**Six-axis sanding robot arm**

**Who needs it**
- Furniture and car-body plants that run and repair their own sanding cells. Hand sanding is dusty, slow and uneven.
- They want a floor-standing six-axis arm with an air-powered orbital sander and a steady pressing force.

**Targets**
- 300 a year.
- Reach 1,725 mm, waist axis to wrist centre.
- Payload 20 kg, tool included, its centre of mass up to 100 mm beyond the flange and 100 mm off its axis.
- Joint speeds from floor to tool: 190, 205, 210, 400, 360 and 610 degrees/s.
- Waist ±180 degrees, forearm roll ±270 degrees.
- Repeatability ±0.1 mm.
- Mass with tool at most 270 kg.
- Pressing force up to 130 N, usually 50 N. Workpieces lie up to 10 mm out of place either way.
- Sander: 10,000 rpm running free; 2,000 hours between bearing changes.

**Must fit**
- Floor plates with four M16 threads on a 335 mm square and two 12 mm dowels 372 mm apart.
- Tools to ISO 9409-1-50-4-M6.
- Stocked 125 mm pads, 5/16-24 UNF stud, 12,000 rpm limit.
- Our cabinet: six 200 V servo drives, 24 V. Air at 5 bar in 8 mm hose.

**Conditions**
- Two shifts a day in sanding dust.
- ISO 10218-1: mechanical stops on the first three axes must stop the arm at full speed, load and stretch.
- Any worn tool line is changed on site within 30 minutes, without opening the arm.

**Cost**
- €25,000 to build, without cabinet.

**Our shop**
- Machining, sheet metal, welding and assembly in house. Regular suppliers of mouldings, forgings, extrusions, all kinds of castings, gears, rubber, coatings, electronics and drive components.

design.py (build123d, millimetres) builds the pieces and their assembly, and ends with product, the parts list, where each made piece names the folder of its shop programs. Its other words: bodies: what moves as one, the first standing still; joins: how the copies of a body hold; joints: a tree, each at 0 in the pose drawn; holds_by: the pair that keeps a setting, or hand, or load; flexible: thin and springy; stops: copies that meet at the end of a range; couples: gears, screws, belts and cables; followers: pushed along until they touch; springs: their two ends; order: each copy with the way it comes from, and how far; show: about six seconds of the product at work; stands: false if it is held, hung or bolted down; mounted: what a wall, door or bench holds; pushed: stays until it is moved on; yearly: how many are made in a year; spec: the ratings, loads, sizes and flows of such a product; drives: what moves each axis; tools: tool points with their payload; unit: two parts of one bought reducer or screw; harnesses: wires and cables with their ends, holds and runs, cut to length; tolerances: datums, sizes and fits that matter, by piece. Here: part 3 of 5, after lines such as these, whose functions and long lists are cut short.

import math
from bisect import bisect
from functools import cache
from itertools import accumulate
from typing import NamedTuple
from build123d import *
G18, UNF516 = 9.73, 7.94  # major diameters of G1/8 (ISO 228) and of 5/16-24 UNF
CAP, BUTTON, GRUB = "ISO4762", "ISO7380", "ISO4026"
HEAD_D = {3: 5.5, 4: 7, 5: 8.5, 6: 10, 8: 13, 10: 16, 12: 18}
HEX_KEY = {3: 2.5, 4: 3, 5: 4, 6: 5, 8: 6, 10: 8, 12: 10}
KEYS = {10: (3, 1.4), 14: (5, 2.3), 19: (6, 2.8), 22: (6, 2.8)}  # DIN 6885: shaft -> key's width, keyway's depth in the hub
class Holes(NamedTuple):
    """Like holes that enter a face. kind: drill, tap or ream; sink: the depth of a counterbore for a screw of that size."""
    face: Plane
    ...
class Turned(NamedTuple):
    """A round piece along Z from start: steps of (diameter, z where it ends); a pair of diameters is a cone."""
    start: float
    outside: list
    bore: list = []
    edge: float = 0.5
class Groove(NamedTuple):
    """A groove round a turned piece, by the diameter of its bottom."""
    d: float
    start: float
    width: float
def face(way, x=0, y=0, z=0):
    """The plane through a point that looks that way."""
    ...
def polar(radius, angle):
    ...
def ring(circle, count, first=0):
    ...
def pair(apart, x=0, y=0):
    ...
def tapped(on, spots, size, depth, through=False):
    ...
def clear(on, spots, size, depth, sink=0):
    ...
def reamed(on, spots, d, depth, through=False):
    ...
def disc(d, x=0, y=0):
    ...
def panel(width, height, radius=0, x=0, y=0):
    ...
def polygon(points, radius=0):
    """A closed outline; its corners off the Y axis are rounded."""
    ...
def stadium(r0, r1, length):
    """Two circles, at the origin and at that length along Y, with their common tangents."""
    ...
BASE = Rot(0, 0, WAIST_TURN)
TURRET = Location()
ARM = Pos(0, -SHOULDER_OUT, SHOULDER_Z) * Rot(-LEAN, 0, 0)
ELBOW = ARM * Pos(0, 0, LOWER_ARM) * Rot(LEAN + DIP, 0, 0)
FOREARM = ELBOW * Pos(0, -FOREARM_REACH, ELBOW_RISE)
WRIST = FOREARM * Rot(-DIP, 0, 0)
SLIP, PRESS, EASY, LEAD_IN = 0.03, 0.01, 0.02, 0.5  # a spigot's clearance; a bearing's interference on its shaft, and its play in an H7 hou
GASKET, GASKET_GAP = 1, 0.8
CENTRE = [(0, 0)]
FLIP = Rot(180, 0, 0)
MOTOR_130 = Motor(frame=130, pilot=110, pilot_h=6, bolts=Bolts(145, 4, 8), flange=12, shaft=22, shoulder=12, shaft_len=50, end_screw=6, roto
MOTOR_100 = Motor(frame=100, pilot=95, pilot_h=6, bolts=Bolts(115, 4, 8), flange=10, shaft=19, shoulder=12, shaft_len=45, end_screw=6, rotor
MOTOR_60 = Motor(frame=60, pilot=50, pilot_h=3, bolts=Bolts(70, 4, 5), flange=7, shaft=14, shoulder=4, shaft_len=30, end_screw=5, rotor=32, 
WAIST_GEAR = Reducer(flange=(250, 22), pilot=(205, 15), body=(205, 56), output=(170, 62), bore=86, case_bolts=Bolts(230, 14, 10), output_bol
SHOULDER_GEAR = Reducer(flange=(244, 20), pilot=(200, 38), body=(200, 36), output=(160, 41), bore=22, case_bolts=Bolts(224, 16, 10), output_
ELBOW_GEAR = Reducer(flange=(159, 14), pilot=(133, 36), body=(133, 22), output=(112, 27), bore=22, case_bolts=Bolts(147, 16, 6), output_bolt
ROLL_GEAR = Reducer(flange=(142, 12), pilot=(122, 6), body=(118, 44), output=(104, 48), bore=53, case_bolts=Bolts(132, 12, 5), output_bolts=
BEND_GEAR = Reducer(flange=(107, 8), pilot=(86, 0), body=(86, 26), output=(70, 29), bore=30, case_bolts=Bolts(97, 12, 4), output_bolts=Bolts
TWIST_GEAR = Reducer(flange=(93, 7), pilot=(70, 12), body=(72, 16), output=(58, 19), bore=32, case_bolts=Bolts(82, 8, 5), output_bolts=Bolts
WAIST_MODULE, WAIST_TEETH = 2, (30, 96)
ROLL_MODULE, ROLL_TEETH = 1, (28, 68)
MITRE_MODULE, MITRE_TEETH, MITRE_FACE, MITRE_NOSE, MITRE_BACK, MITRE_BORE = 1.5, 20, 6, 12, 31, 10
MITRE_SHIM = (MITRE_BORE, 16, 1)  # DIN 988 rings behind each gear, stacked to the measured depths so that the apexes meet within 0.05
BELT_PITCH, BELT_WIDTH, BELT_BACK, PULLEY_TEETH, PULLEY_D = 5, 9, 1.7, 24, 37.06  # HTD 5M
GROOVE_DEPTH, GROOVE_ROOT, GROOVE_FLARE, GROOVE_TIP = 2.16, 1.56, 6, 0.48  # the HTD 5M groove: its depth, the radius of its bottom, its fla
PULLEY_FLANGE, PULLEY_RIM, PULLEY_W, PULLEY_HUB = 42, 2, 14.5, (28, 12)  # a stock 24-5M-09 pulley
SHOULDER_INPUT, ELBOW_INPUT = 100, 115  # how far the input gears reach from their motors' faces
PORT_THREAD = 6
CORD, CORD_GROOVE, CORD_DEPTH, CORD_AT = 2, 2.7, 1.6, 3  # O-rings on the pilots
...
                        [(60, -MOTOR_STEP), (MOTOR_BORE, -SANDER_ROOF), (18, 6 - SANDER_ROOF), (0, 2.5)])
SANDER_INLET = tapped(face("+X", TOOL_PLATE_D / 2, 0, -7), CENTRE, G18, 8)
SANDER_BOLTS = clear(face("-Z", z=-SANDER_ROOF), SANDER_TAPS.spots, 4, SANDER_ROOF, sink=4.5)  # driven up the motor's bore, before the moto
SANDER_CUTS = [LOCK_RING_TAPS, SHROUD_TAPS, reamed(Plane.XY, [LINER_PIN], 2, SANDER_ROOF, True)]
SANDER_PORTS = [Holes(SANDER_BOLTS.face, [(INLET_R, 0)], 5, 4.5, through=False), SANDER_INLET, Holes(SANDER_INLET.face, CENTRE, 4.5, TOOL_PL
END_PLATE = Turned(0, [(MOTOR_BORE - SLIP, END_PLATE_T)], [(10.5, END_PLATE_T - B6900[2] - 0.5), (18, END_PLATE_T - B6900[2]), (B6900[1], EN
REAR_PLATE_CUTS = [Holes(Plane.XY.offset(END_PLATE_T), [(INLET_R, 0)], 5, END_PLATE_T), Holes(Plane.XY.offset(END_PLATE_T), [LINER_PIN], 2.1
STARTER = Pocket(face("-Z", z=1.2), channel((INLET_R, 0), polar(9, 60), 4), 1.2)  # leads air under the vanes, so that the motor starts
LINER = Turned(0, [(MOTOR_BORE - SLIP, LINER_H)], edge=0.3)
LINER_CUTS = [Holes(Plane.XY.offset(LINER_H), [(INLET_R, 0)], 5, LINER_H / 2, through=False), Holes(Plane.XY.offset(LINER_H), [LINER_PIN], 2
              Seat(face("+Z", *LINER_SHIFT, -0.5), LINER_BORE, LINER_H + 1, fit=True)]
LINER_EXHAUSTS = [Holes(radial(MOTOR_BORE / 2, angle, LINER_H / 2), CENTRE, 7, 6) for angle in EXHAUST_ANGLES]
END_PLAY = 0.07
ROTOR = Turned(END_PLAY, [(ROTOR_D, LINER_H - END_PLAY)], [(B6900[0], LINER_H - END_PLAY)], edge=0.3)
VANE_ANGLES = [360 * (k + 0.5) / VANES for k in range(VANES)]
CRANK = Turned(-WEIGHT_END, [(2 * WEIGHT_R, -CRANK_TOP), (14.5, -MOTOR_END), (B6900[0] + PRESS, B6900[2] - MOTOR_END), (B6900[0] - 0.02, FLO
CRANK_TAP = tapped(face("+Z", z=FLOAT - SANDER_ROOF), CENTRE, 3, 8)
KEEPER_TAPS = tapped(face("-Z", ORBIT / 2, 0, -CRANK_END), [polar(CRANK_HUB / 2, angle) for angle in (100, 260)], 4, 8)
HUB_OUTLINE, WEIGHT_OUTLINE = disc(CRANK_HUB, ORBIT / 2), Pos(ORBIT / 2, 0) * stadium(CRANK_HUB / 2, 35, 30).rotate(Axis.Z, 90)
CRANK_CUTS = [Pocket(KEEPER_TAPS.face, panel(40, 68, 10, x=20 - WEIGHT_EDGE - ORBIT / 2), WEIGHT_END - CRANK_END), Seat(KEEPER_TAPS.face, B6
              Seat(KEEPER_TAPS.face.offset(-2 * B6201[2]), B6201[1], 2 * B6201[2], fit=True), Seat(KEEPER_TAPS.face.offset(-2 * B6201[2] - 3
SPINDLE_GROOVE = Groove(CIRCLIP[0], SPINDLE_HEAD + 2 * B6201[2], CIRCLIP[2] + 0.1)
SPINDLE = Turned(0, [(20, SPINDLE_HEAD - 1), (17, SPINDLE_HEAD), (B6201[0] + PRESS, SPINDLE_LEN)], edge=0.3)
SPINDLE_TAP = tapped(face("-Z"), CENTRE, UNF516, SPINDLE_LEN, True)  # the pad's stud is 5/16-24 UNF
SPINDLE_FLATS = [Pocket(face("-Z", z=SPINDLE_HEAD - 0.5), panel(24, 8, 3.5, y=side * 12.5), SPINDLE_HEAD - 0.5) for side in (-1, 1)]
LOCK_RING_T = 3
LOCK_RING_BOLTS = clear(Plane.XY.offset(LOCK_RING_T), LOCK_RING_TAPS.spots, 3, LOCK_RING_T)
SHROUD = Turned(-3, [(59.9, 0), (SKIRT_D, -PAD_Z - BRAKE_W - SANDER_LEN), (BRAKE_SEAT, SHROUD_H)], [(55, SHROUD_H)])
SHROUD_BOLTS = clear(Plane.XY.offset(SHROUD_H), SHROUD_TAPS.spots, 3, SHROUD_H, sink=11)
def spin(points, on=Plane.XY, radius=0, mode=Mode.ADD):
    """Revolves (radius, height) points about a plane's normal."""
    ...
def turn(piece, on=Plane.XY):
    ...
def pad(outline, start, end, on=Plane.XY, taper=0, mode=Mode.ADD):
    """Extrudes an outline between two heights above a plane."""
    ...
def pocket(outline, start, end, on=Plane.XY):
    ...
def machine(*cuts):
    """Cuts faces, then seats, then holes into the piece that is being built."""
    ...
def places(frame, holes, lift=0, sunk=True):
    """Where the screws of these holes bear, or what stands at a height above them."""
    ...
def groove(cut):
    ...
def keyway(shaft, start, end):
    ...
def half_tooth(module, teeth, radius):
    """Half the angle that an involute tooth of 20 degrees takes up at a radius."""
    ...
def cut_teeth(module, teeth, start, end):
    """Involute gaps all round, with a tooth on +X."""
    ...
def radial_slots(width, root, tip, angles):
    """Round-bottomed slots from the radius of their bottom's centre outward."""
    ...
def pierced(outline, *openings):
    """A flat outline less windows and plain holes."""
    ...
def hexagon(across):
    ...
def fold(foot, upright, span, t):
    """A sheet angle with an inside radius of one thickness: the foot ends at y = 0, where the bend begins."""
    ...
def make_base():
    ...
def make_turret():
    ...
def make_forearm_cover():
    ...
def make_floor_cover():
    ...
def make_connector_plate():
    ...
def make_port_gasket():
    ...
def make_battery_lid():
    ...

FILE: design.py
def tray_flats():
    """The foot, to whose tongue the harness is tied, the lip and the length of the bend."""
    half = TRAY_W / 2
    side = [(half, 0), (half, -TRAY_LEN), (12, 30 - TRAY_TONGUE), (12, 7 - TRAY_TONGUE), (17, 7 - TRAY_TONGUE), (17, -TRAY_TONGUE)]
    return polygon([(-x, y) for x, y in side] + side[::-1]), panel(TRAY_W, TRAY_LIP, y=TRAY_LIP / 2), (-half, half)


def make_tray():
    with BuildPart() as tray:
        fold(*tray_flats(), TRAY_T)
        machine(*TRAY_CUTS)
    return tray.part


def make_board(size, holes):
    with BuildPart() as board:
        extrude(pierced(panel(*size, 2), Holes(Plane.XY, holes, 3.2, BOARD_T)), BOARD_T)
    return board.part


def tie_plate_flat():
    side = [(39, -9), (39, 9), (8, 9), (8, TIE_TONGUE - 6), (11, TIE_TONGUE - 6), (11, TIE_TONGUE)]
    return pierced(polygon(side + [(-x, y) for x, y in side[::-1]], 1.4), clear(Plane.XY, TIE_SCREWS, 5, TIE_T))


def make_tie_plate():
    with BuildPart() as plate:
        extrude(tie_plate_flat(), TIE_T)
    return plate.part


def dog_outline():
    return stadium(DOG_HUB, DOG_NOSE, DOG_REACH).rotate(Axis.Z, 180)


def make_stop_dog():
    with BuildPart() as dog:
        extrude(dog_outline(), DOG_T)
        machine(DOG_EYE)
    return dog.part


def make_turned(piece, *cuts):
    """A turned piece with its holes and seats."""
    with BuildPart() as part:
        turn(piece)
        machine(*cuts)
    return part.part


def make_dog_bush():
    return make_turned(DOG_BUSH)


def make_long_stop_post():
    return make_turned(LONG_POST)


def make_short_stop_post():
    return make_turned(SHORT_POST, *SHORT_POST_FLATS)


def make_shoulder_buffer_post():
    return make_turned(SHOULDER_BUFFER_POST)


def make_waist_tube():
    with BuildPart() as tube:
        turn(WAIST_TUBE)
        groove(WAIST_TUBE_GROOVE)
        machine(WAIST_TUBE_BOLTS)
    return tube.part


def make_waist_wheel():
    with BuildPart() as wheel:
        turn(WAIST_WHEEL)
        machine(WAIST_WHEEL_BOLTS)
        cut_teeth(WAIST_MODULE, WAIST_TEETH[1], 0, WHEEL_W)
    return wheel.part


def make_waist_pinion():
    with BuildPart() as pinion:
        turn(WAIST_PINION)
        keyway(MOTOR_130.shaft, 0, WAIST_PINION_LEN)
        cut_teeth(WAIST_MODULE, WAIST_TEETH[0], 0, WAIST_PINION_LEN)
    return pinion.part


# ---------------------------------------------------------------- made pieces: elbow, forearm and wrist

def make_gear_case():
    return make_turned(GEAR_CASE, *GEAR_CASE_CUTS, CASE_BOLTS)


def make_roll_pinion():
    with BuildPart() as pinion:
        turn(ROLL_PINION)
        keyway(MOTOR_60.shaft, -MOTOR_HUB, HUB_LEN)
        cut_teeth(ROLL_MODULE, ROLL_TEETH[0], 0, HUB_LEN)
    return pinion.part


def make_roll_wheel():
    with BuildPart() as wheel:
        turn(ROLL_WHEEL)
        machine(ROLL_WHEEL_HOLES)
        cut_teeth(ROLL_MODULE, ROLL_TEETH[1], 0, ROLL_WHEEL_W)
    return wheel.part


def make_roll_flange():
    return make_turned(ROLL_FLANGE, *ROLL_FLANGE_CUTS, ROLL_FLANGE_MARK)


def make_roll_tube():
    return make_turned(ROLL_TUBE, ROLL_TUBE_BOLTS)


def elbow_gasket_flat():
    return pierced(disc(2 * ROLL_R), disc(146), ELBOW_COVER_BOLTS)


def make_elbow_gasket():
    with BuildPart() as gasket:
        extrude(elbow_gasket_flat(), GASKET)
    return gasket.part


def sleeve_bar_flat():
    return pierced(panel(SLEEVE_BAR, 18, 4), clear(Plane.XY, TIE_SCREWS, 5, TIE_T))


def make_sleeve_bar():
    with BuildPart() as bar:
        extrude(sleeve_bar_flat(), TIE_T)
    return bar.part


def valve_bracket_flats():
    left, right = BRACKET_X
    foot = pierced(panel(right - left, BRACKET_DEPTH, 0, (left + right) / 2, -BRACKET_DEPTH / 2), clear(Plane.XY, [(x, y - BRACKET_BACK) for x, y in BRACKET_TAPS.spots], 5, BRACKET_T))
    end, low, stem, socket_y = SOCKET_X + SOCKET_TAB / 2, BRACKET_H - 32, right - 22, SOCKET_Z - 2 * BRACKET_T
    tab = [(end, socket_y + SOCKET_TAB / 2), (end - SOCKET_TAB, socket_y + SOCKET_TAB / 2), (end - SOCKET_TAB, BRACKET_H)]
    upright = polygon([(stem, 0), (right, 0), (right, low), (end, low), *tab, (right - 10, BRACKET_H), (stem, low)])
    return foot, pierced(upright, disc(GLAND_HOLES.d, SOCKET_X, socket_y)), (stem, right)


def make_valve_bracket():
    with BuildPart() as bracket:
        fold(*valve_bracket_flats(), BRACKET_T)
        machine(VALVE_TAPS)
    return bracket.part


def cover_gasket_flat():
    return pierced(cover_outline(0), cover_outline(RIM_W + 0.5), COVER_BOLTS)


def make_cover_gasket():
    with BuildPart() as gasket:
        extrude(cover_gasket_flat(), GASKET)
    return gasket.part


def motor_plate_flat():
    """Its slots let the motor slide to tension the belt."""
    with BuildSketch() as flat:
        RectangleRounded(*MOTOR_PLATE[:2], 4)
        Circle(MOTOR_PLATE_CUTS[0].cored / 2, mode=Mode.SUBTRACT)
        with Locations(*MOTOR_PLATE_SLOTS):
            SlotCenterToCenter(6, 4.6, mode=Mode.SUBTRACT)
    return flat.sketch


def make_motor_plate():
    with BuildPart() as plate:
        extrude(motor_plate_flat(), MOTOR_PLATE[2])
        machine(*MOTOR_PLATE_CUTS)
    return plate.part


def make_trunnion():
    return make_turned(TRUNNION, TRUNNION_BOLTS, TRUNNION_JACKS)


def make_cross_shaft():
    return make_turned(CROSS_SHAFT, *CROSS_SHAFT_CUTS, *CROSS_SHAFT_TAPS)


def make_twist_shaft():
    return make_turned(TWIST_SHAFT, *TWIST_SHAFT_CUTS, *TWIST_SHAFT_TAPS)


def bearing_keeper_flat():
    return pierced(disc(TWIST_GEAR.pilot[0] - 0.6), disc(B6203[1] - 4))


def make_bearing_keeper():
    with BuildPart() as keeper:
        extrude(bearing_keeper_flat(), KEEPER_T)
    return keeper.part


def make_tool_flange():
    return make_turned(TOOL_FLANGE, *TOOL_FLANGE_CUTS, TOOL_FLANGE_MARK)


def make_hose_clamp():
    with BuildPart() as clamp:
        extrude(panel(*HOSE_CLAMP[:2]), HOSE_CLAMP[2])
        machine(*HOSE_CLAMP_CUTS)
    return clamp.part


# ---------------------------------------------------------------- made pieces: force head and sander

def make_spacer():
    return make_turned(SPACER, *SPACER_CUTS)


def make_top_plate():
    return make_turned(TOP_PLATE, *TOP_PLATE_CUTS)

def shell_outline():
    with BuildSketch() as outline:
        Circle(SHELL_D / 2)
        with Locations((CHEST_X / 2, 0)):
            Rectangle(CHEST_X, CHEST_W)
        fillet([v for v in outline.vertices() if 0 < v.X < SHELL_D / 2], 10)
    return outline.sketch


def make_head_shell():
    with BuildPart() as shell:
        pad(shell_outline(), -SHELL_LEN, 0)
        machine(*SHELL_CUTS, *SHELL_HOLES)
    return shell.part


def head_lid_flat():
    return pierced(panel(CHEST_W, SHELL_LEN, 2, y=-SHELL_LEN / 2), disc(17, y=MANIFOLD_Z))


def make_head_lid():
    with BuildPart() as lid:
        extrude(head_lid_flat(), HEAD_LID_T)
        machine(*HEAD_LID_CUTS)
    return lid.part


def make_manifold():
    with BuildPart() as manifold:
        extrude(panel(*MANIFOLD[:2], 1), MANIFOLD[2])
        machine(*MANIFOLD_CUTS)
        machine(*MANIFOLD_HOLES)
    return manifold.part


def make_guide_block():
    return make_turned(GUIDE_BLOCK, *GUIDE_BLOCK_CUTS, *GUIDE_BLOCK_TAPS)


def make_guide_shaft():
    return make_turned(GUIDE_SHAFT, *GUIDE_SHAFT_TAPS)


def stop_plate_flat():
    return pierced(disc(STOP_PLATE_D), disc(ROD_D + 4))


def make_stop_plate():
    with BuildPart() as plate:
        extrude(stop_plate_flat(), STOP_PLATE_T)
        machine(*STOP_PLATE_CUTS)
    return plate.part


def make_tool_plate():
    return make_turned(TOOL_PLATE, *TOOL_PLATE_CUTS)


def bellows_line(out=0):
    """The inside of the bellows from its upper cuff down, or a line that lies further out."""
    step = (BELLOWS_LEN - 2 * CUFF - 2) / BELLOWS_FOLDS / 2
    folds = [(BELLOWS_CREST - BELLOWS_WALL if k % 2 else COLLAR_D / 2, -CUFF - 1 - k * step) for k in range(2 * BELLOWS_FOLDS)]
    return [(r + out, z) for r, z in [(COLLAR_D / 2, 0), *folds, (SHELL_BORE / 2, CUFF + 1 - BELLOWS_LEN), (SHELL_BORE / 2, -BELLOWS_LEN)]]


def bellows_body(out):
    """All that lies inside such a line, its folds rounded."""
    with BuildPart() as body:
        with BuildSketch(Plane.XZ) as half:
            add(polygon([(0, 0), *bellows_line(out), (0, -BELLOWS_LEN)]))
            fillet([v for v in half.vertices() if -BELLOWS_LEN + 1 < v.Y < -1], 2)
        revolve(axis=Axis.Z)
    return body.part


def make_bellows():
    with BuildPart() as bellows:
        add(bellows_body(BELLOWS_WALL))
        add(bellows_body(0), mode=Mode.SUBTRACT)
    return bellows.part


def make_sander_housing():
    return make_turned(SANDER_HOUSING, SANDER_BOLTS, *SANDER_CUTS, *SANDER_PORTS)


def make_rear_end_plate():
    return make_turned(END_PLATE, STARTER, *REAR_PLATE_CUTS)


def make_front_end_plate():
    return make_turned(END_PLATE)


def make_liner():
    return make_turned(LINER, *LINER_CUTS, *LINER_EXHAUSTS)


def make_vane_rotor():
    with BuildPart() as rotor:
        turn(ROTOR)
        keyway(B6900[0], 0, LINER_H)
        pocket(radial_slots(VANE_SLOT, VANE_ROOT, ROTOR_D, VANE_ANGLES), 0, LINER_H)
    return rotor.part


def vane_outline():
    return panel(VANE_W, LINER_H - 2 * END_PLAY, 0.3)


def make_vane():
    with BuildPart() as vane:
        extrude(vane_outline(), VANE_T / 2, both=True)
    return vane.part


def make_crank():
    with BuildPart() as crank:
        turn(CRANK)
        pocket(pierced(disc(2 * WEIGHT_R + 2), WEIGHT_OUTLINE), -WEIGHT_END, -WEIGHT_TOP)
        pocket(pierced(disc(2 * WEIGHT_R + 2), HUB_OUTLINE), -WEIGHT_TOP, -CRANK_TOP)
        machine(*CRANK_CUTS, CRANK_TAP)
    return crank.part


def make_spindle():
    with BuildPart() as spindle:
        turn(SPINDLE)
        groove(SPINDLE_GROOVE)
        machine(SPINDLE_TAP, *SPINDLE_FLATS)
    return spindle.part


def lock_ring_flat():
    return pierced(disc(59.5), disc(19))


def make_lock_ring():
    with BuildPart() as lock:
        extrude(lock_ring_flat(), LOCK_RING_T)
        machine(LOCK_RING_BOLTS)
    return lock.part


def make_shroud():
    return make_turned(SHROUD, SHROUD_BOLTS)


# ---------------------------------------------------------------- bought units

def make_round(start, outside, bore=(), edge=0.3):
    return make_turned(Turned(start, outside, list(bore), edge))


def cord_groove(d, z):
    groove(Groove(d - 2 * CORD_DEPTH, z - CORD_GROOVE / 2, CORD_GROOVE))


def motor_outline(m):
    """The square frame, its corners cut off flat for the screws."""
    with BuildSketch() as outline:
        Rectangle(m.frame, m.frame)
        chamfer(outline.vertices(), m.frame - (m.bolts.circle - HEAD_D[m.bolts.size] - 2) / math.sqrt(2))
    return outline.sketch


def motor_sockets(m):
    """The mouths of the power and the encoder socket."""
    if m.frame < 100:
        return [face("+Y", 0, m.frame / 2 + 7, z) for z in (m.stator - 28, m.stator - 10)]
    return [face("-X", -26, m.frame / 2 + 20, z) for z in (m.stator - 60, m.stator - 18)]


def shaft_tap(m):
    return tapped(face("-Z", z=-m.shaft_len), CENTRE, m.end_screw, 14)


def shaft_key(shaft, start, end):
    width, depth = KEYS[shaft]
    pad(panel(shaft / 2 + depth - 0.2, width, x=(shaft / 2 + depth - 0.2) / 2), start, end)


@cache
def make_motor_stator(m):
    with BuildPart() as stator:
        pad(panel(m.frame, m.frame, m.frame / 9), 0, m.flange)
        pad(motor_outline(m), m.flange, m.stator)
        turn(Turned(-m.pilot_h, [(m.pilot - SLIP, 1)]))
        for mouth, d in zip(motor_sockets(m), (23, 17)):
            if m.frame < 100:
                pad(panel(18, 12, 1), -8, 0, mouth)
            else:
                pad(panel(d + 5, d + 5, 4), -1, 34, face("+Y", 0, m.frame / 2, mouth.origin.Z))
                pad(disc(d), -20, 0, mouth)
        if m.frame >= 100:
            cord_groove(m.pilot, -CORD_AT)
        pocket(disc(m.shaft + 4.1), -m.pilot_h, m.stator)
        pocket(disc(m.rotor + 1), m.flange + 4, m.stator - 10)
        machine(clear(Plane.XY.offset(m.flange), m.bolts.spots, m.bolts.size, m.flange))
    return stator.part


@cache
def make_motor_rotor(m):
    with BuildPart() as rotor:
        turn(Turned(-m.shaft_len, [(m.shaft - 0.02, -m.shoulder), (m.shaft + 4, m.flange + 4.1), (m.rotor, m.stator - 10.1), (m.shaft + 4, m.stator + 2),
                                   (0.6 * m.frame, m.stator + 6), (m.shaft, m.brake + 2), (0.45 * m.frame, m.brake + 4)], edge=0.3))
        shaft_key(m.shaft, 1 - m.shaft_len, -m.shoulder - 1)
        machine(shaft_tap(m))
    return rotor.part


@cache
def make_motor_brake(m):
    with BuildPart() as brake:
        pad(motor_outline(m), m.stator, m.brake)
        chamfer(brake.edges().group_by(Axis.Z)[0], 0.8)
        pocket(disc(0.6 * m.frame + 2), m.stator, m.stator + 6.2)
        pocket(disc(m.shaft + 2), m.stator, m.brake)
    return brake.part


@cache
def make_motor_encoder(m):
    with BuildPart() as encoder:
        pad(motor_outline(m), m.brake, m.encoder, taper=4)
        chamfer(encoder.edges().group_by(Axis.Z)[-1], m.frame / 30)
        pocket(disc(0.6 * m.frame), m.brake, m.encoder - 6)
    return encoder.part


def race(gear):
    """Where the main bearing lies between case and output."""
    length = gear.body[1] + gear.pilot[1]
    return length / 3 - gear.body[1], 2 * length / 3 - gear.body[1]


def case_holes(gear):
    """A reducer with a pilot is screwed on from the output's side, one without from the input's."""
    holes = clear(face("-Z", z=-gear.flange[1]) if gear.pilot[1] else Plane.XY, gear.case_bolts.spots, gear.case_bolts.size, gear.flange[1], gear.sink)
    return holes._replace(d=12) if holes.screw == 10 else holes  # ISO 273 coarse on the large circles


def output_taps(gear):
    on, size = face("-Z", z=-gear.output[1]), gear.output_bolts.size
    taps = [tapped(on, gear.output_bolts.spots, size, 2 * size + 1)]
    return taps + [tapped(on, TUBE_BOLTS.spots, TUBE_BOLTS.size, 10)] * (gear is WAIST_GEAR)


def make_reducer_case(gear):
    (low, high), top, d = race(gear), gear.pilot[1], gear.output[0]
    with BuildPart() as case:
        turn(Turned(-gear.body[1], [(gear.body[0] - SLIP, -gear.flange[1]), (gear.flange[0], 0)] + [(gear.pilot[0] - SLIP, top)] * (top > 0), [(d + 0.1, low), (d - 12, high), (d + 0.1, top)]))
        if top:
            cord_groove(gear.pilot[0], CORD_AT)
        machine(case_holes(gear))
    return case.part


def make_reducer_output(gear, hollow=0, floor=10):
    (low, high), top, d, end = race(gear), gear.pilot[1] - 0.5, gear.output[0] - SLIP, -gear.output[1]
    input_race = [(gear.bore + 8, end + floor + 10.2)] * (hollow > 0)
    with BuildPart() as output:
        turn(Turned(end, [(d, low - 0.05), (d - 12.1, high + 0.05), (d, top)], [(hollow, end + floor), *input_race, (gear.bore, top)]))
        machine(*output_taps(gear))
        if gear.dowel:
            machine(reamed(face("-Z", z=end), [(gear.output_bolts.circle / 2, 0)], gear.dowel + 0.2, 12))
        if gear is WAIST_GEAR:
            pocket(disc(GREASE_WAY, *polar(GREASE_R, GREASE_ANGLE)), end, top)  # the grease's way past cranks and discs
    return output.part


def make_hollow_input(gear, floor, bore, taps):
    """A centre gear or wave generator that the cables pass through."""
    top, start = taps.face.origin.Z, floor - gear.output[1] + 0.1
    return make_turned(Turned(start, [(gear.bore + 7.9, start + 10), (gear.bore - 0.1, 0), (gear.bore - 1 - SLIP, top)], [(bore, top)]), taps)


def make_input_gear(m, reach):
    """A cycloidal reducer's input gear, on its motor's shaft."""
    with BuildPart() as gear:
        turn(Turned(-reach, [(21, -m.shaft_len - 8), (m.shaft + 16, -m.shoulder)], [(6.6, -m.shaft_len - 0.5), (m.shaft, -m.shoulder)], 0.3))
        keyway(m.shaft, -m.shaft_len, -m.shoulder)
    return gear.part


def make_bend_input():
    with BuildPart() as shaft:
        turn(Turned(10.1 - BEND_GEAR.output[1], [(BEND_GEAR.bore - 0.1, -1), (18, PULLEY_X - BEND_BACK), (MOTOR_60.shaft - 0.02, CROSS_END - BEND_BACK)], edge=0.3))
        shaft_key(MOTOR_60.shaft, PULLEY_X - BEND_BACK + 1, CROSS_END - BEND_BACK - 1)
        machine(BEND_INPUT_TAP)
    return shaft.part


def make_twist_input():
    with BuildPart() as hub:
        turn(Turned(SNOUT_END - WAVE_END, [(TWIST_GEAR.bore - 0.1, 9), (18, TWIST_GEAR.pilot[1])], [(MITRE_BORE, TWIST_GEAR.pilot[1])], 0.3))
        keyway(MITRE_BORE, SNOUT_END - WAVE_END, TWIST_GEAR.pilot[1])
    return hub.part


def make_mitre_gear():
    """Its apex at the origin, a tooth on +X."""
    cone, virtual = MITRE_MODULE * MITRE_TEETH / math.sqrt(2), MITRE_TEETH * math.sqrt(2)
    toe, back = 1 - MITRE_FACE / cone, MITRE_BACK - MITRE_SHIM[2]

    def on_cone(share, rise):
        return share * (cone + rise * MITRE_MODULE) / math.sqrt(2), share * (cone - rise * MITRE_MODULE) / math.sqrt(2)

    def gap(share):
        flank = [polar(r, 180 / virtual - half_tooth(MITRE_MODULE, virtual, r) + 0.1) for r in (cone + k * MITRE_MODULE for k in (-1.25, -0.7, -0.3, 0.1, 0.6, 1.3))]
        points = [(share * (x - cone), share * y) for x, y in flank]
        return Plane((on_cone(share, 0)[0], 0, on_cone(share, 0)[1]), x_dir=(1, 0, -1), z_dir=(1, 0, 1)) * polygon([(x, -y) for x, y in points] + points[::-1])

    with BuildPart() as space:
        loft([gap(toe - 0.02), gap(1.05)], ruled=True)
    with BuildPart() as gear:
        spin([(MITRE_BORE / 2, MITRE_NOSE), (on_cone(toe, -1.6)[0], MITRE_NOSE), on_cone(toe, 1), on_cone(1, 1), on_cone(1, -2.8),
              (12, back), (MITRE_BORE / 2 + 0.3, back), (MITRE_BORE / 2, back - 0.3)])
        keyway(MITRE_BORE, 0, MITRE_BACK)
        with PolarLocations(0, MITRE_TEETH, 180 / MITRE_TEETH):
            add(space.part, mode=Mode.SUBTRACT)
    return gear.part


def make_pulley(blank):
    centre = PULLEY_D / 2 - GROOVE_DEPTH + GROOVE_ROOT
    foot = Vector(centre, 0) + Vector(polar(GROOVE_ROOT, 90 + GROOVE_FLARE))
    mouth = foot + Vector(polar(GROOVE_DEPTH, GROOVE_FLARE))
    with BuildSketch() as gap:
        with BuildLine():
            ThreePointArc(foot, (centre - GROOVE_ROOT, 0), (foot.X, -foot.Y))
            Polyline(foot, mouth, (mouth.X, -mouth.Y), (foot.X, -foot.Y))
        make_face()
    with BuildSketch() as teeth:
        Circle(PULLEY_D / 2)
        with PolarLocations(0, PULLEY_TEETH):
            add(gap.sketch, mode=Mode.SUBTRACT)
        fillet([v for v in teeth.vertices() if math.hypot(v.X, v.Y) > PULLEY_D / 2 - 0.01], GROOVE_TIP)
    with BuildPart() as pulley:
        turn(blank)
        keyway(MOTOR_60.shaft, blank.start, PULLEY_W)
        pocket(pierced(disc(PULLEY_D + 2), teeth.sketch), PULLEY_RIM, PULLEY_W - PULLEY_RIM)
    return pulley.part


def make_belt(centres):
    with BuildPart() as belt:
        with BuildSketch():
            with Locations((centres / 2, 0)):
                SlotCenterToCenter(centres, PULLEY_D + 2 * BELT_BACK)
                SlotCenterToCenter(centres, PULLEY_D + 0.04, mode=Mode.SUBTRACT)
        extrude(amount=BELT_WIDTH)
    return belt.part


@cache
def make_inner_ring(bearing):
    bore, outside, width = bearing
    return make_round(0, [(bore + 0.32 * (outside - bore), width)], [(bore, width)])


@cache
def make_outer_ring(bearing):
    bore, outside, width = bearing
    return make_round(0, [(outside - EASY, width)], [(outside - 0.32 * (outside - bore), 0.6), (bore + 0.32 * (outside - bore) + 0.06, width - 0.6), (outside - 0.32 * (outside - bore), width)], 0.25)


@cache
def make_o_ring(seat):
    with BuildPart() as cord:
        Torus(seat / 2 - CORD_DEPTH + CORD / 2, CORD / 2)
    return cord.part


def make_lip_seal(shaft, outside, width):
    r, rim = shaft / 2 - 0.15, outside / 2 + 0.1
    with BuildPart() as seal:
        spin([(r + 1, 0), (rim, 0), (rim, width), (rim - 1.2, width), (rim - 1.2, 1.2), (r + 2, 1.2), (r + 1.4, width - 0.5), (r, width - 1.2)])
    return seal.part


@cache
def make_screw(standard, size, length):
    with BuildPart() as screw:
        tip, r = min(0.12 * size, 0.6), HEAD_D[size] / 2
        head, key, floor = {CAP: ([(r, 0), (r, 0.9 * size), (r - 0.1 * size, size), (0, size)], HEX_KEY[size], 0.45 * size),
                            BUTTON: ([(0.95 * size, 0), (0.95 * size, 0.08 * size), (0.86 * size, 0.22 * size), (0.4 * size, 0.55 * size), (0, 0.55 * size)], 0.6 * size, 0.25 * size),
                            GRUB: ([(0, 0)], size / 2, -size / 2)}[standard]
        spin([(0, -length), (size / 2 - tip, -length), (size / 2, tip - length), (size / 2, 0), *head])
        pocket(hexagon(key), floor, size)
    return screw.part


def make_dowel(d, length):
    return make_round(0, [(d, length)], edge=d / 10)


def make_washer(bore, outside, t):
    return make_round(0, [(outside, t)], [(bore, t)], 0.1)


def make_key(shaft):
    with BuildPart() as key:
        extrude(key_outline(shaft), KEYS[shaft][0])
    return key.part


def make_hex_spacer(size, across, length, stud):
    with BuildPart() as spacer:
        pad(hexagon(across), 0, length)
        pad(disc(size), -stud, 0)
        pocket(disc(size), length - 8, length)
    return spacer.part


def make_buffer(bore, outside, length):
    return make_round(0, [(outside, length)], [(0.975 * bore, length)], 0.8)


def make_grommet(hole, depth, ways):
    """It is split, and is closed round the bundles after their plugs have passed the hole."""
    with BuildPart() as grommet:
        turn(Turned(-depth, [(hole + 0.2, 0), (hole + 8, 4)], edge=1))
        for d, x, y in ways:
            pocket(disc(d, x, y), -depth, 4)
    return grommet.part


def make_circlip():
    bore, outside, t = CIRCLIP
    with BuildPart() as clip:
        pad(disc(outside), 0, t)
        pad(panel(3.4, 7, 1.2, x=bore / 2 + 1.2), 0, t)
        pocket(disc(bore), 0, t)
        pocket(panel(outside, 0.8, x=outside / 2), 0, t)
        machine(Holes(Plane.XY.offset(t), [(bore / 2 + 1.4, side * 1.9) for side in (-1, 1)], 1.7, t))
    return clip.part


def make_grease_nipple():
    with BuildPart() as nipple:
        spin([(0, -PORT_THREAD), (G18 / 2, -PORT_THREAD), (G18 / 2, 4), (2.4, 6), (2.4, 8), (3.3, 9.5), (2, 12), (0, 12)])
        pad(hexagon(11), 1, 4.5)
    return nipple.part


def make_plug():
    with BuildPart() as plug:
        turn(Turned(-PORT_THREAD, [(G18, 0)]))
        pocket(hexagon(5), -4, 0)
    return plug.part


def make_silencer():
    with BuildPart() as silencer:
        pad(disc(G18), -PORT_THREAD, 0.5)
        pad(hexagon(13), 0.5, 4)
        pocket(disc(6), -PORT_THREAD, 2.5)
        machine(Holes(Plane.XY.offset(4), ring(3.6, 4), 2, 2))
    return silencer.part


def fitting_mouth(lean):
    """Where the hose enters an angled push-in fitting, which leans toward +Y."""
    y, z = polar(1, 90 - lean)
    return Plane((0, 0, 15), x_dir=(1, 0, 0), z_dir=(0, y, z)).offset(17)


def make_fitting(lean):
    mouth = fitting_mouth(lean)
    with BuildPart() as fitting:
        pad(disc(G18), -PORT_THREAD, 15)
        pad(hexagon(13), 0.5, 8)
        with Locations((0, 0, 15)):
            Sphere(7.2)
        pad(disc(13), -17, 0, mouth)
        pocket(disc(6), -PORT_THREAD, 17)
        pocket(disc(5.5), -17, 0, mouth)
    return fitting.part


def make_power_socket():
    with BuildPart() as socket:
        pad(panel(113, 43, 4), 0, 4)
        pad(panel(93, 43, 4), 4, 29)
        pad(panel(POWER_CUTOUT[0] - 2, POWER_CUTOUT[1] - 2, 3), -SOCKET_BACK, 0)
        pocket(panel(*POWER_CUTOUT, 3), 14, 29)
        machine(clear(Plane.XY.offset(4), POWER_SCREWS, 4, 4), Holes(Plane.XY.offset(14), [(7 * i - 31.5, 6 * j - 9) for i in range(10) for j in range(4)], 2.5, 6))
    return socket.part


def make_signal_socket():
    with BuildPart() as socket:
        pad(panel(26, 26, 3), 0, 3)
        turn(Turned(-SOCKET_BACK, [(19.5, 3), (22, 22)], [(0, 10), (18, 22)]))
        machine(clear(Plane.XY.offset(3), SIGNAL_SCREWS, 3, 3))
    return socket.part


def make_panel_part(bore, floor):
    """An M12 socket or an air bulkhead, on an M16 x 1.5 thread."""
    with BuildPart() as part:
        turn(Turned(-SOCKET_BACK, [(16, 2), (12, PANEL_PART_H)]))
        pad(hexagon(18), 0, 4)
        pocket(disc(bore), floor, PANEL_PART_H)
    return part.part


def make_panel_nut():
    with BuildPart() as nut:
        extrude(pierced(hexagon(19), disc(16)), 4)
    return nut.part


def make_earth_bar():
    """Wires enter from either side, each under its own screw."""
    length, width, height = EARTH_BAR
    with BuildPart() as bar:
        pad(panel(length, width), 0, EARTH_FOOT)
        pad(panel(EARTH_WAYS * EARTH_PITCH + 4, width), 0, height)
        for at in GridLocations(EARTH_PITCH, 0, EARTH_WAYS, 1):
            x = at.position.X
            pad(disc(6, x), height, height + 2)
            pocket(panel(1, 6, x=x), height + 1, height + 2)
            pocket(disc(4.5), -width / 2, width / 2, face("-Y", x, 0, height / 2))
        machine(clear(Plane.XY.offset(EARTH_FOOT), EARTH_FEET, 5, EARTH_FOOT))
    return bar.part


def make_battery():
    with BuildPart() as battery:
        pad(panel(*BATTERY[:2], 3), -BATTERY[2], 0)
        machine(BATTERY_TAPS)
    return battery.part


def make_sander_valve():
    """On its back, Z forward: supply from below, passed on to the left, switched to the right; the coil on top."""
    length, depth, height = VALVE_SIZE
    with BuildPart() as valve:
        pad(panel(length, height, 2), 0, depth)
        pad(panel(24, 30, 3, -10, height / 2 + 14), 1, depth - 1)
        for mouth in VALVE_PORTS:
            pad(disc(14), -15, 0, mouth)
        for mouth, reach in zip(VALVE_PORTS, (height / 2 + 14, length, length)):
            pocket(disc(5.5 if reach < length else 6), -reach, 0, mouth)
        machine(clear(Plane.XY.offset(depth), VALVE_TAPS.spots, 4, depth), VALVE_OUTLET)
    return valve.part


def make_gauge():
    """The air passes through its body; the dial looks along X."""
    with BuildPart() as gauge:
        pad(disc(G18), -PORT_THREAD, 1)
        pad(panel(20, 20, 2), 0.5, GAUGE_LEN)
        turn(Turned(9, [(16, 12), (GAUGE_D, 26)], [(0, 24.5), (GAUGE_D - 5, 26)]), face("+X", z=GAUGE_LEN / 2))
        pocket(disc(5.5), -PORT_THREAD, GAUGE_LEN)
        machine(GAUGE_OUTLET)
    return gauge.part


def make_throttle():
    """Its needle is set for a free speed of 10,000 rpm at 5 bar, and locked."""
    with BuildPart() as throttle:
        turn(Turned(0, [(14, THROTTLE_NECK), (20, THROTTLE_LEN - THROTTLE_NECK), (14, THROTTLE_LEN)], edge=1))
        knob = face("+X", z=THROTTLE_LEN / 2)
        turn(Turned(0, [(16, 14), (6, 20), (11, 26)]), knob)
        pad(hexagon(10), 14, 17, knob)
        pocket(disc(5.5), 0, THROTTLE_LEN)
        machine(THROTTLE_INLET)
    return throttle.part


def make_head_valve():
    with BuildPart() as valve:
        pad(panel(*HEAD_VALVE[:2], 1.5), 0, HEAD_VALVE[2])
        pad(disc(5), 0, HEAD_VALVE[2] + 3)
        pocket(disc(2), 0, HEAD_VALVE[2] + 3)
        machine(clear(Plane.XY.offset(HEAD_VALVE[2]), VALVE_SCREWS, 3, HEAD_VALVE[2], sink=1))
    return valve.part


def make_cylinder():
    with BuildPart() as barrel:
        turn(Turned(-CYLINDER_LEN, [(CYLINDER_D - SLIP, 0)]))
        for mouth, z in CYLINDER_PORTS:
            side = face("+Y" if mouth.origin.Y > 0 else "-Y", z=z)
            pad(panel(7, 7, 1), 12, 24, side)
            pad(disc(5), -5, 0, mouth)
            pocket(disc(2.2), 0, 21.5, side)
            pocket(disc(2), -6, 0, mouth)
        pocket(disc(CYLINDER_BORE), 12 - CYLINDER_LEN, -14)
        pocket(disc(ROD_D + 0.06), -CYLINDER_LEN, -14)
        machine(CYLINDER_TAPS)
    return barrel.part


def make_piston():
    """With its rod, which has two flats for the spanner."""
    middle = SHELL_LEN + BELLOWS_LEN - CUFF + CELL_SEAT - CELL_H - COUPLING_LEN - CYLINDER_LEN / 2 - 1
    with BuildPart() as piston:
        turn(Turned(-ROD_THREAD, [(6, 0), (ROD_D, middle - 4), (CYLINDER_BORE - 0.06, middle + 4)], edge=0.3))
        pocket(pierced(disc(2 * ROD_D), panel(ROD_D + 2, ROD_D - 1)), 2, 7)
    return piston.part


def make_rod_coupling():
    """The ball inside it takes up 0.5 mm and 4 degrees between rod and guides."""
    with BuildPart() as coupling:
        turn(Turned(-ROD_THREAD, [(6, 0), (COUPLING_D, COUPLING_LEN - 8)], edge=0.3))
        pocket(pierced(disc(2 * COUPLING_D), panel(COUPLING_D + 2, 13)), 2, 8)
        pad(hexagon(10), COUPLING_LEN - 8, COUPLING_LEN)
        machine(COUPLING_TAP)
    return coupling.part


def make_position_sensor():
    """It reads the magnet along its lower 30 mm."""
    with BuildPart() as sensor:
        pad(disc(SHELL_BORE), -SENSOR_DEPTHS[-1] - 6, -SENSOR_DEPTHS[0] + 6)
        pad(panel(10, 12, x=STOP_PLATE_D / 2 + 5.8), -SHELL_LEN, 0, mode=Mode.INTERSECT)
        machine(SENSOR_TAPS)
    return sensor.part


def make_pad_brake():
    r, rim = BRAKE_SEAT / 2 - 0.8, BRAKE_D / 2  # stretched over its seat
    with BuildPart() as brake:
        spin([(r, BRAKE_W), (rim - 2, BRAKE_W), (rim, 3.6), (r + 2.2, 3.6), (rim, 0.6), (rim - 0.6, -BRAKE_NIP), (r, 2.6)])
    return brake.part


def make_pad():
    with BuildPart() as backing:
        spin([(0, -PAD_T), (PAD_D / 2, -PAD_T), (PAD_D / 2, 3 - PAD_T), (PAD_D / 2 - 6, -3), (PAD_D / 2 - 9, -2), (45, 0), (UNF516 / 2, 0), (UNF516 / 2, PAD_STUD), (0, PAD_STUD)])
    return backing.part


# ---------------------------------------------------------------- where the pieces stand

def up(z):
    return Pos(0, 0, z)


WAIST_REDUCER, WAIST_CARRIER = up(WAIST_SEAT), BASE * up(WAIST_SEAT)
SHOULDER_REDUCER, SHOULDER_CARRIER = DRUM.location * FLIP, ARM * ARM_HUB.location * up(SHOULDER_GEAR.output[1])
ELBOW_REDUCER, ELBOW_CARRIER = ELBOW * BARREL.location * FLIP, ARM * ARM_TIP.location * up(ELBOW_GEAR.output[1])
ROLL_REDUCER = CASE * up(CASE_T) * FLIP
ROLL_INPUT = ROLL_REDUCER * Rot(0, 0, 180 / ROLL_TEETH[1])
ROLL_WHEEL_AT = ROLL_INPUT * up(CASE_T - ROLL_WHEEL_Z - ROLL_WHEEL_W)
ROLL_FLANGE_AT = CASE * up(CASE_T + ROLL_GEAR.output[1])
ROLL_TUBE_AT = ROLL_FLANGE_AT * ROLL_TUBE_TAPS.face.location
LEFT, RIGHT = FOREARM * face("-X").location, FOREARM * face("+X").location
BEND_REDUCER, BEND_CARRIER = LEFT * up(BEND_BACK), WRIST * face("-X", -BEND_BACK).location
TWIST_REDUCER = WRIST * up(-SNOUT_END)
CROSS, TWIST = WRIST * face("+X").location * Rot(0, 0, 180 / MITRE_TEETH), WRIST * FLIP
TOOL_FLANGE_AT = FLANGE * up(FLANGE_T) * FLIP

WAIST_MOTOR = WAIST_PAD.location * Rot(0, 0, 180)
SHOULDER_MOTOR = SHOULDER_PAD.location * Rot(0, 0, 180)
ELBOW_MOTOR = ELBOW * ELBOW_PAD.location
ROLL_MOTOR = CASE * ROLL_PAD.location * Rot(0, 0, -90)  # flange sealant closes this face
MOTOR_PLATES = [LEFT * Pos(BEND_MOTOR_Y, 0, BAY_X), RIGHT * Pos(TWIST_MOTOR_Y, 0, BAY_X)]
BEND_MOTOR, TWIST_MOTOR = (plate * FLIP * Rot(0, 0, -90) for plate in MOTOR_PLATES)
LARGE_MOTORS, SMALL_MOTORS = [WAIST_MOTOR, SHOULDER_MOTOR], [ROLL_MOTOR, BEND_MOTOR, TWIST_MOTOR]
WAIST_PINION_AT, ROLL_PINION_AT = WAIST_MOTOR * FLIP * up(MOTOR_130.shoulder), ROLL_MOTOR * FLIP * up(MOTOR_60.shoulder + MOTOR_HUB)
MOTOR_PULLEYS, PULLEYS = [at * FLIP * up(PULLEY_X - BAY_X) for at in (BEND_MOTOR, TWIST_MOTOR)], [at * up(PULLEY_X) for at in (LEFT, CROSS)]
BELT_X = PULLEY_X + (PULLEY_W - BELT_WIDTH) / 2

DOG = BASE * DOG_PAD.location
PANEL = PLATE * PLATE_TOP.location
BATTERY_LID = PANEL * Pos(BATTERY_AT)

ENCODER_BOARD_AT = TRAY * Pos(0, ENCODER_BOARD_Y, TRAY_T + STANDOFF)
TIE_PLATES = [tie.location for tie in TURRET_TIES] + [ARM * tie.location for tie in ARM_TIES]
TIE_POST_AT = CASE * CASE_POST_TAP.face.location
CROSS_POST_AT = places(FOREARM, CROSS_POST_TAP, -FOREARM_WALL)[0] * FLIP
WAIST_GROMMET_AT = up(DOME_TOP - 0.7)
SLEEVE_BAR_AT = ELBOW * ELBOW_TIE.location
LONG_POSTS, SHORT_POSTS = [seat.floor.location for seat in STOP_SOCKETS], [ARM * BUFFER_PADS[1].location, ELBOW * ELBOW_STOP.location]
BUFFER_POST_AT = ARM * BUFFER_PADS[0].location
EARTH_BAR_AT = TRAY * Pos(0, EARTH_BAR_Y, TRAY_T)
BAR_STUDS = places(TRAY, EARTH_TAPS, EARTH_FOOT)
EARTH_STUDS = [BAR_STUDS[0], *places(BASE, BOND_TAP), *places(ARM, ARM_EARTH_TAP), BAR_STUDS[1], *places(PLATE, PLATE_EARTH_TAP)]
GREASE_INLETS = places(BASE, WAIST_INLET) + places(TURRET, SHOULDER_GREASE[0]) + places(ELBOW, ELBOW_GREASE[0])
GREASE_OUTLETS = places(TURRET, WAIST_OUTLET) + places(TURRET, SHOULDER_GREASE[1]) + places(ELBOW, ELBOW_GREASE[1]) + places(WRIST, WRIST_PLUG)
ELBOW_COVER_AT = ELBOW * ROLL_REAR.location * up(GASKET_GAP)
COVERS = [FOREARM * side.location * up(GASKET_GAP) for side in SIDES]
SANDER_VALVE = BRACKET * VALVE_TAPS.face.location
BRACKET_SOCKET = BRACKET * face("-Y", SOCKET_X, BRACKET_T, SOCKET_Z).location
GAUGE = SANDER_VALVE * VALVE_PORTS[2].location * Rot(0, 0, 90)
THROTTLE = GAUGE * up(GAUGE_LEN + THROTTLE_OUT)
HOSE_CLAMPS = [FOREARM * taps.face.location for taps in HOSE_TAPS]

INWARD = Rot(0, 180, 0)
MANIFOLD_AT = HEAD_LID * Pos(0, MANIFOLD_Z) * INWARD
HEAD_VALVES = [MANIFOLD_AT * Pos(x, 0, MANIFOLD[2]) for x, _ in pair(2 * HEAD_VALVE_Y)]
HEAD_BOARD_AT = HEAD_LID * Pos(0, HEAD_BOARD_Z) * INWARD * up(STANDOFF)
HEAD_SOCKET = HEAD_LID * Pos(0, HEAD_SOCKET_Z, HEAD_LID_T)
FITTINGS, FITTING_LEANS = [HEAD_LID * Pos(0, MANIFOLD_Z), SANDER * SANDER_INLET.face.location * Rot(0, 0, -35)], (90, 45)
STOP_PLATE_AT, CELL = SLIDE * up(GUIDE_LEN), SLIDE * up(-CELL_SEAT)
LINER_AT = SANDER * up(END_PLATE_T - MOTOR_END)
LOCK_RING_AT, SHROUD_AT = SANDER * up(-MOTOR_END) * FLIP, SANDER * up(-SANDER_LEN) * FLIP
PAD = SANDER * Pos(ORBIT / 2, 0, PAD_Z)
SHAFT_ENDS = [CROSS * up(MITRE_NOSE) * FLIP, TWIST * up(MITRE_NOSE) * FLIP, SANDER * CRANK_TAP.face.location, TWIST * up(WAVE_END)]
BEARINGS = {"cross": [RIGHT * up(MITRE_BACK), RIGHT * up(TRUNNION_END - B6901[2])], "twist": [TWIST * up(z) for z in TWIST_BEARINGS],
            "crank": [SANDER * up(-MOTOR_END), SANDER * up(-SANDER_ROOF - B6900[2])], "spindle": [PAD * up(SPINDLE_HEAD + k * B6201[2]) for k in range(2)]}


def vane_place(angle):
    """A vane in its slot, out against the liner."""
    along, across = polar(math.hypot(*LINER_SHIFT), math.degrees(math.atan2(LINER_SHIFT[1], LINER_SHIFT[0])) - angle)
    tip = along + math.sqrt((LINER_BORE / 2 - 0.02) ** 2 - (abs(across) + VANE_T / 2) ** 2)
    return LINER_AT * Rot(0, 0, angle) * Pos(tip - VANE_W / 2, 0, LINER_H / 2) * Rot(90, 0, 0)


def on_spots(frames, spots, z):
    return [frame * Pos(x, y, z) for frame in frames for x, y in spots]


# Each set of screws: standard, thread, length and places
SCREWS = {
    "Floor cover screw": (BUTTON, 5, 10, places(BASE, SUMP_TAPS, LID_T)),
    "Connector plate screw": (CAP, 5, 12, places(PLATE, PLATE_BOLTS)),
    "Tray screw": (BUTTON, 4, 8, places(PLATE, TRAY_BOLTS)),
    "Power socket screw": (CAP, 4, 8, places(PLATE, POWER_TAPS, 4)),
    "Signal socket screw": (CAP, 3, 6, places(PLATE, SIGNAL_TAPS, 3)),
    "Battery lid screw": (BUTTON, 4, 6, places(PLATE, LID_TAPS, LID_T)),
    "Battery screw": (CAP, 3, 6, places(BATTERY_LID, BATTERY_BOLTS)),
    "Encoder board screw": (CAP, 3, 6, on_spots([ENCODER_BOARD_AT], ENCODER_BOARD_HOLES, BOARD_T)),
    "Earth screw": (BUTTON, 5, 12, on_spots(EARTH_STUDS[:4], CENTRE, EARTH_WASHER[2])),
    "Plate earth screw": (BUTTON, 5, 8, on_spots(EARTH_STUDS[4:], CENTRE, EARTH_WASHER[2])),
    "Dog screw": (CAP, 10, 70, [DOG * up(DOG_T + 4)]),
    "Deck screw": (CAP, 12, 45, places(BASE, DECK_BOLTS)),
    "Waist tube screw": (CAP, 4, 12, places(BASE * up(DECK_TOP), WAIST_TUBE_BOLTS)),
    "Waist case screw": (CAP, 10, 35, places(WAIST_REDUCER, case_holes(WAIST_GEAR))),
    "Waist wheel screw": (CAP, 5, 20, places(up(WHEEL_Z), WAIST_WHEEL_BOLTS)),
    "Waist pinion screw": (BUTTON, 6, 12, [WAIST_PINION_AT * up(WAIST_PINION_LEN + 2)]),
    "Waist motor screw": (CAP, 8, 25, on_spots([WAIST_MOTOR], MOTOR_130.bolts.spots, MOTOR_130.flange)),
    "Shoulder motor screw": (CAP, 8, 25, on_spots([SHOULDER_MOTOR], MOTOR_130.bolts.spots, MOTOR_130.flange)),
    "Shoulder input screw": (CAP, 6, 60, [SHOULDER_MOTOR * FLIP * up(SHOULDER_INPUT)]),
    "Shoulder case screw": (CAP, 10, 35, places(SHOULDER_REDUCER, case_holes(SHOULDER_GEAR))),
    "Long post screw": (GRUB, 8, 12, [post * face("+X", POST_NECK / 2 + 12, 0, POST_NECK_AT).location for post in LONG_POSTS]),
    "Turret tie screw": (BUTTON, 5, 12, on_spots(TIE_PLATES[:2], TIE_SCREWS, TIE_T)),
    "Arm tie screw": (BUTTON, 5, 12, on_spots(TIE_PLATES[2:], TIE_SCREWS, TIE_T)),
    "Shoulder buffer screw": (CAP, 10, 90, [BUFFER_POST_AT * up(SHOULDER_BUFFER_POST.bore[0][1])]),
    "Arm hub screw": (CAP, 12, 50, places(ARM, ARM_HUB_BOLTS, HUB_WASHER[2])),
    "Arm tip screw": (CAP, 10, 40, places(ARM, ARM_TIP_BOLTS, TIP_WASHER[2])),
    "Elbow case screw": (CAP, 6, 25, places(ELBOW_REDUCER, case_holes(ELBOW_GEAR))),
    "Elbow motor screw": (CAP, 8, 25, on_spots([ELBOW_MOTOR], MOTOR_100.bolts.spots, MOTOR_100.flange)),
    "Elbow input screw": (CAP, 6, 80, [ELBOW_MOTOR * FLIP * up(ELBOW_INPUT)]),
    "Sleeve bar screw": (BUTTON, 5, 12, on_spots([SLEEVE_BAR_AT], TIE_SCREWS, TIE_T)),
    "Elbow cover screw": (CAP, 4, 16, places(ELBOW_COVER_AT, ELBOW_COVER_BOLTS)),
    "Lifting point screw": (CAP, 10, 12, places(ELBOW, EYE_TAP)),
    "Valve bracket screw": (CAP, 5, 12, places(ELBOW, BRACKET_TAPS, BRACKET_T)),
    "Sander valve screw": (CAP, 4, 30, places(BRACKET, VALVE_TAPS, VALVE_SIZE[1])),
    "Gear case screw": (CAP, 5, 55, places(CASE, CASE_BOLTS)),
    "Roll motor screw": (CAP, 5, 16, on_spots([ROLL_MOTOR], MOTOR_60.bolts.spots, MOTOR_60.flange)),
    "Roll pinion screw": (BUTTON, 5, 10, [ROLL_PINION_AT * up(HUB_LEN + 1.5)]),
    "Roll wheel screw": (CAP, 3, 12, places(ROLL_WHEEL_AT, ROLL_WHEEL_HOLES)),
    "Roll case screw": (CAP, 5, 20, places(ROLL_REDUCER, case_holes(ROLL_GEAR))),
    "Roll flange screw": (CAP, 6, 20, places(ROLL_FLANGE_AT, ROLL_FLANGE_BOLTS)),
    "Roll tube screw": (CAP, 3, 10, places(ROLL_TUBE_AT, ROLL_TUBE_BOLTS)),
    "Forearm screw": (CAP, 6, 25, on_spots([ROLL_FLANGE_AT], ROOT_SPOTS, ROLL_FLANGE_T + ROOT_T)),
    "Bend motor screw": (CAP, 5, 12, on_spots([BEND_MOTOR], MOTOR_60.bolts.spots, MOTOR_60.flange)),
    "Twist motor screw": (CAP, 5, 12, on_spots([TWIST_MOTOR], MOTOR_60.bolts.spots, MOTOR_60.flange)),
    "Bend plate screw": (CAP, 4, 12, on_spots(MOTOR_PLATES[:1], MOTOR_PLATE_SLOTS, MOTOR_PLATE[2])),
    "Twist plate screw": (CAP, 4, 12, on_spots(MOTOR_PLATES[1:], MOTOR_PLATE_SLOTS, MOTOR_PLATE[2])),
    "Bend cover screw": (CAP, 3, 12, places(COVERS[0], COVER_BOLTS)),
    "Twist cover screw": (CAP, 3, 12, places(COVERS[1], COVER_BOLTS)),
    "Hose clamp screw": (CAP, 4, 12, [at for clamp in HOSE_CLAMPS for at in places(clamp, HOSE_CLAMP_BOLTS)]),
    "Pulley screw": (BUTTON, 5, 10, on_spots(PULLEYS + MOTOR_PULLEYS, CENTRE, PULLEY_W + END_WASHER[2])),
    "Bend case screw": (CAP, 4, 12, places(BEND_REDUCER, case_holes(BEND_GEAR))),
    "Wrist screw": (CAP, 6, 16, places(WRIST, WRIST_BOLTS)),
    "Trunnion screw": (CAP, 4, 12, places(RIGHT, TRUNNION_BOLTS)),
    "Shaft end screw": (CAP, 3, 8, on_spots(SHAFT_ENDS, CENTRE, 1)),
    "Twist case screw": (CAP, 5, 16, places(TWIST_REDUCER, case_holes(TWIST_GEAR))),
    "Tool flange screw": (CAP, 5, 16, places(TOOL_FLANGE_AT, FLANGE_BOLTS)),
    "Spacer screw": (CAP, 6, 16, on_spots([FLANGE * FLIP], ISO_SPOTS, SPACER_T)),
    "Head screw": (CAP, 5, 16, places(FLANGE, SPACER_BOLTS)),
    "Top plate screw": (CAP, 4, 20, places(SHELL, TOP_PLATE_BOLTS)),
    "Cylinder screw": (CAP, 4, 20, places(SHELL, CYLINDER_BOLTS)),
    "Guide block screw": (CAP, 3, 8, [at for bolt in BLOCK_BOLTS for at in places(SHELL, bolt)]),
    "Sensor screw": (CAP, 3, 8, places(SHELL, SENSOR_BOLTS)),
    "Head lid screw": (CAP, 3, 10, places(HEAD_LID, HEAD_LID_BOLTS)),
    "Manifold screw": (CAP, 3, 10, places(HEAD_LID, MANIFOLD_BOLTS)),
    "Head valve screw": (CAP, 3, 20, on_spots(HEAD_VALVES, VALVE_SCREWS, HEAD_VALVE[2] - 1)),
    "Head board screw": (CAP, 3, 6, on_spots([HEAD_BOARD_AT], HEAD_BOARD_HOLES, BOARD_T)),
    "Guide foot screw": (CAP, 4, 16, places(SLIDE, GUIDE_BOLTS)),
    "Stop plate screw": (CAP, 4, 12, places(STOP_PLATE_AT, STOP_PLATE_BOLTS)),
    "Load cell screw": (CAP, 3, 16, places(SLIDE, CELL_BOLTS)),
    "Sander screw": (CAP, 4, 16, places(SANDER, SANDER_BOLTS)),
    "Lock ring screw": (CAP, 3, 8, places(LOCK_RING_AT, LOCK_RING_BOLTS)),
    "Shroud screw": (CAP, 3, 10, places(SHROUD_AT, SHROUD_BOLTS)),
    "Keeper screw": (BUTTON, 4, 6, places(SANDER, KEEPER_TAPS)),
}


def screws(name):
    *size, spots = SCREWS[name]
    return [at * make_screw(*size) for at in spots]


if __name__ == "__main__":
    tie_plate, long_post, short_post, motor_plate, pulley, end_washer = make_tie_plate(), make_long_stop_post(), make_short_stop_post(), make_motor_plate(), make_pulley(PULLEY), make_washer(*END_WASHER)
    cover, gasket, hose_clamp, guide_shaft, vane, mitre_gear = make_forearm_cover(), make_cover_gasket(), make_hose_clamp(), make_guide_shaft(), make_vane(), make_mitre_gear()
    motor_pulley, standoff, nipple, plug, silencer = make_pulley(MOTOR_PULLEY), make_hex_spacer(3, 5.5, STANDOFF, 4), make_grease_nipple(), make_plug(), make_silencer()
    hub_washer, tip_washer, head_valve, m12_socket = make_washer(*HUB_WASHER), make_washer(*TIP_WASHER), make_head_valve(), make_panel_part(9, PANEL_PART_H - 2)
    assembly = Compound(children=[
        BASE * make_base(),  # Base-1
        BASE * SUMP_TAPS.face.location * make_floor_cover(),  # Floor cover-1
        BASE * PORT.location * make_port_gasket(),  # Port gasket-1
        PLATE * make_connector_plate(),  # Connector plate-1
        PANEL * Pos(POWER_AT) * make_power_socket(),  # Power socket-1
        PANEL * Pos(SIGNAL_AT) * make_signal_socket(),  # Signal socket-1
        *[at * m12_socket for at in (PANEL * Pos(TOOL_AT), HEAD_SOCKET, BRACKET_SOCKET)],  # Tool socket
        PANEL * Pos(AIR_AT) * make_panel_part(6, -SOCKET_BACK),  # Air inlet-1
        *[at * make_panel_nut() for at in places(PLATE, GLAND_HOLES, -PLATE_T - 4) + [BRACKET_SOCKET * up(-BRACKET_T - 4)]],  # Panel nut
        BATTERY_LID * make_battery_lid(),  # Battery lid-1
        BATTERY_LID * make_battery(),  # Encoder battery-1
        TRAY * make_tray(),  # Tray-1
        ENCODER_BOARD_AT * make_board(ENCODER_BOARD, ENCODER_BOARD_HOLES),  # Encoder board-1
        *[at * standoff for at in places(TRAY, STANDOFF_TAPS) + on_spots([HEAD_BOARD_AT], HEAD_BOARD_HOLES, -STANDOFF)],  # Board spacer
        TIE_POST_AT * make_hex_spacer(5, 8, TIE_POST, 7),  # Tie post-1
        CROSS_POST_AT * make_hex_spacer(5, 8, CROSS_POST, 7),  # Forearm tie post-1
        EARTH_BAR_AT * make_earth_bar(),  # Earth bar-1
        *[at * make_washer(*EARTH_WASHER) for at in EARTH_STUDS],  # Earth washer
        DOG * up(0.05) * make_stop_dog(),  # Stop dog-1
        DOG * up((DOG_T - DOG_BEARING[2]) / 2) * make_washer(DOG_BEARING[0], DOG_BEARING[1] + 4 * PRESS, DOG_BEARING[2]),  # Dog bearing-1
        DOG * make_dog_bush(),  # Dog bush-1
        *[at * make_dowel(DOG_PIN[0] + PRESS, DOG_PIN[1]) for at in on_spots([DOG], DOG_PINS, DOG_T - DOG_PIN[1])],  # Dog pin
        *[at * make_buffer(*DOG_BUFFER) for at in on_spots([DOG], DOG_PINS, 0)],  # Dog buffer
        *[at * Pos(gear.output_bolts.circle / 2, 0, -gear.output[1] - 10) * make_dowel(8, 20) for at, gear in ((WAIST_CARRIER, WAIST_GEAR), (SHOULDER_CARRIER, SHOULDER_GEAR), (ELBOW_CARRIER, ELBOW_GEAR))],  # Carrier pin
        WAIST_REDUCER * make_reducer_case(WAIST_GEAR),  # Waist reducer case-1
        WAIST_CARRIER * make_reducer_output(WAIST_GEAR, TUBE_D + SLIP, 16),  # Waist reducer carrier-1
        WAIST_REDUCER * make_hollow_input(WAIST_GEAR, 16, TUBE_D + 3, CENTRE_GEAR_TAPS),  # Waist centre gear-1
        BASE * up(DECK_TOP) * make_waist_tube(),  # Waist cable tube-1
        BASE * up(DECK_TOP + WAIST_TUBE_GROOVE.start + CORD_GROOVE / 2) * make_o_ring(TUBE_D),  # Tube O-ring-1
        up(ROOF + WAIST_SEAL[2]) * FLIP * make_lip_seal(*WAIST_SEAL),  # Waist lip seal-1
        up(WHEEL_Z) * make_waist_wheel(),  # Waist wheel-1
        WAIST_PINION_AT * make_waist_pinion(),  # Waist pinion-1
        WAIST_PINION_AT * up(WAIST_PINION_LEN) * make_washer(6.4, 30, 2),  # Waist pinion washer-1
        WAIST_REDUCER * up(CORD_AT) * make_o_ring(WAIST_GEAR.pilot[0]),  # Waist O-ring-1
        TURRET * make_turret(),  # Turret-1
        WAIST_GROMMET_AT * make_grommet(*WAIST_GROMMET),  # Waist grommet-1
        *[at * make_motor_stator(MOTOR_130) for at in LARGE_MOTORS],  # Large motor stator
        *[at * make_motor_rotor(MOTOR_130) for at in LARGE_MOTORS],  # Large motor rotor
        *[at * make_motor_brake(MOTOR_130) for at in LARGE_MOTORS],  # Large motor brake
        *[at * make_motor_encoder(MOTOR_130) for at in LARGE_MOTORS],  # Large motor encoder
        *[at * up(-CORD_AT) * make_o_ring(MOTOR_130.pilot) for at in LARGE_MOTORS],  # Large motor O-ring
        SHOULDER_REDUCER * make_reducer_case(SHOULDER_GEAR),  # Shoulder reducer case-1
        SHOULDER_CARRIER * make_reducer_output(SHOULDER_GEAR, floor=40),  # Shoulder reducer carrier-1
        SHOULDER_MOTOR * make_input_gear(MOTOR_130, SHOULDER_INPUT),  # Shoulder input gear-1
        SHOULDER_REDUCER * up(CORD_AT) * make_o_ring(SHOULDER_GEAR.pilot[0]),  # Shoulder O-ring-1
        *[at * long_post for at in LONG_POSTS],  # Long stop post
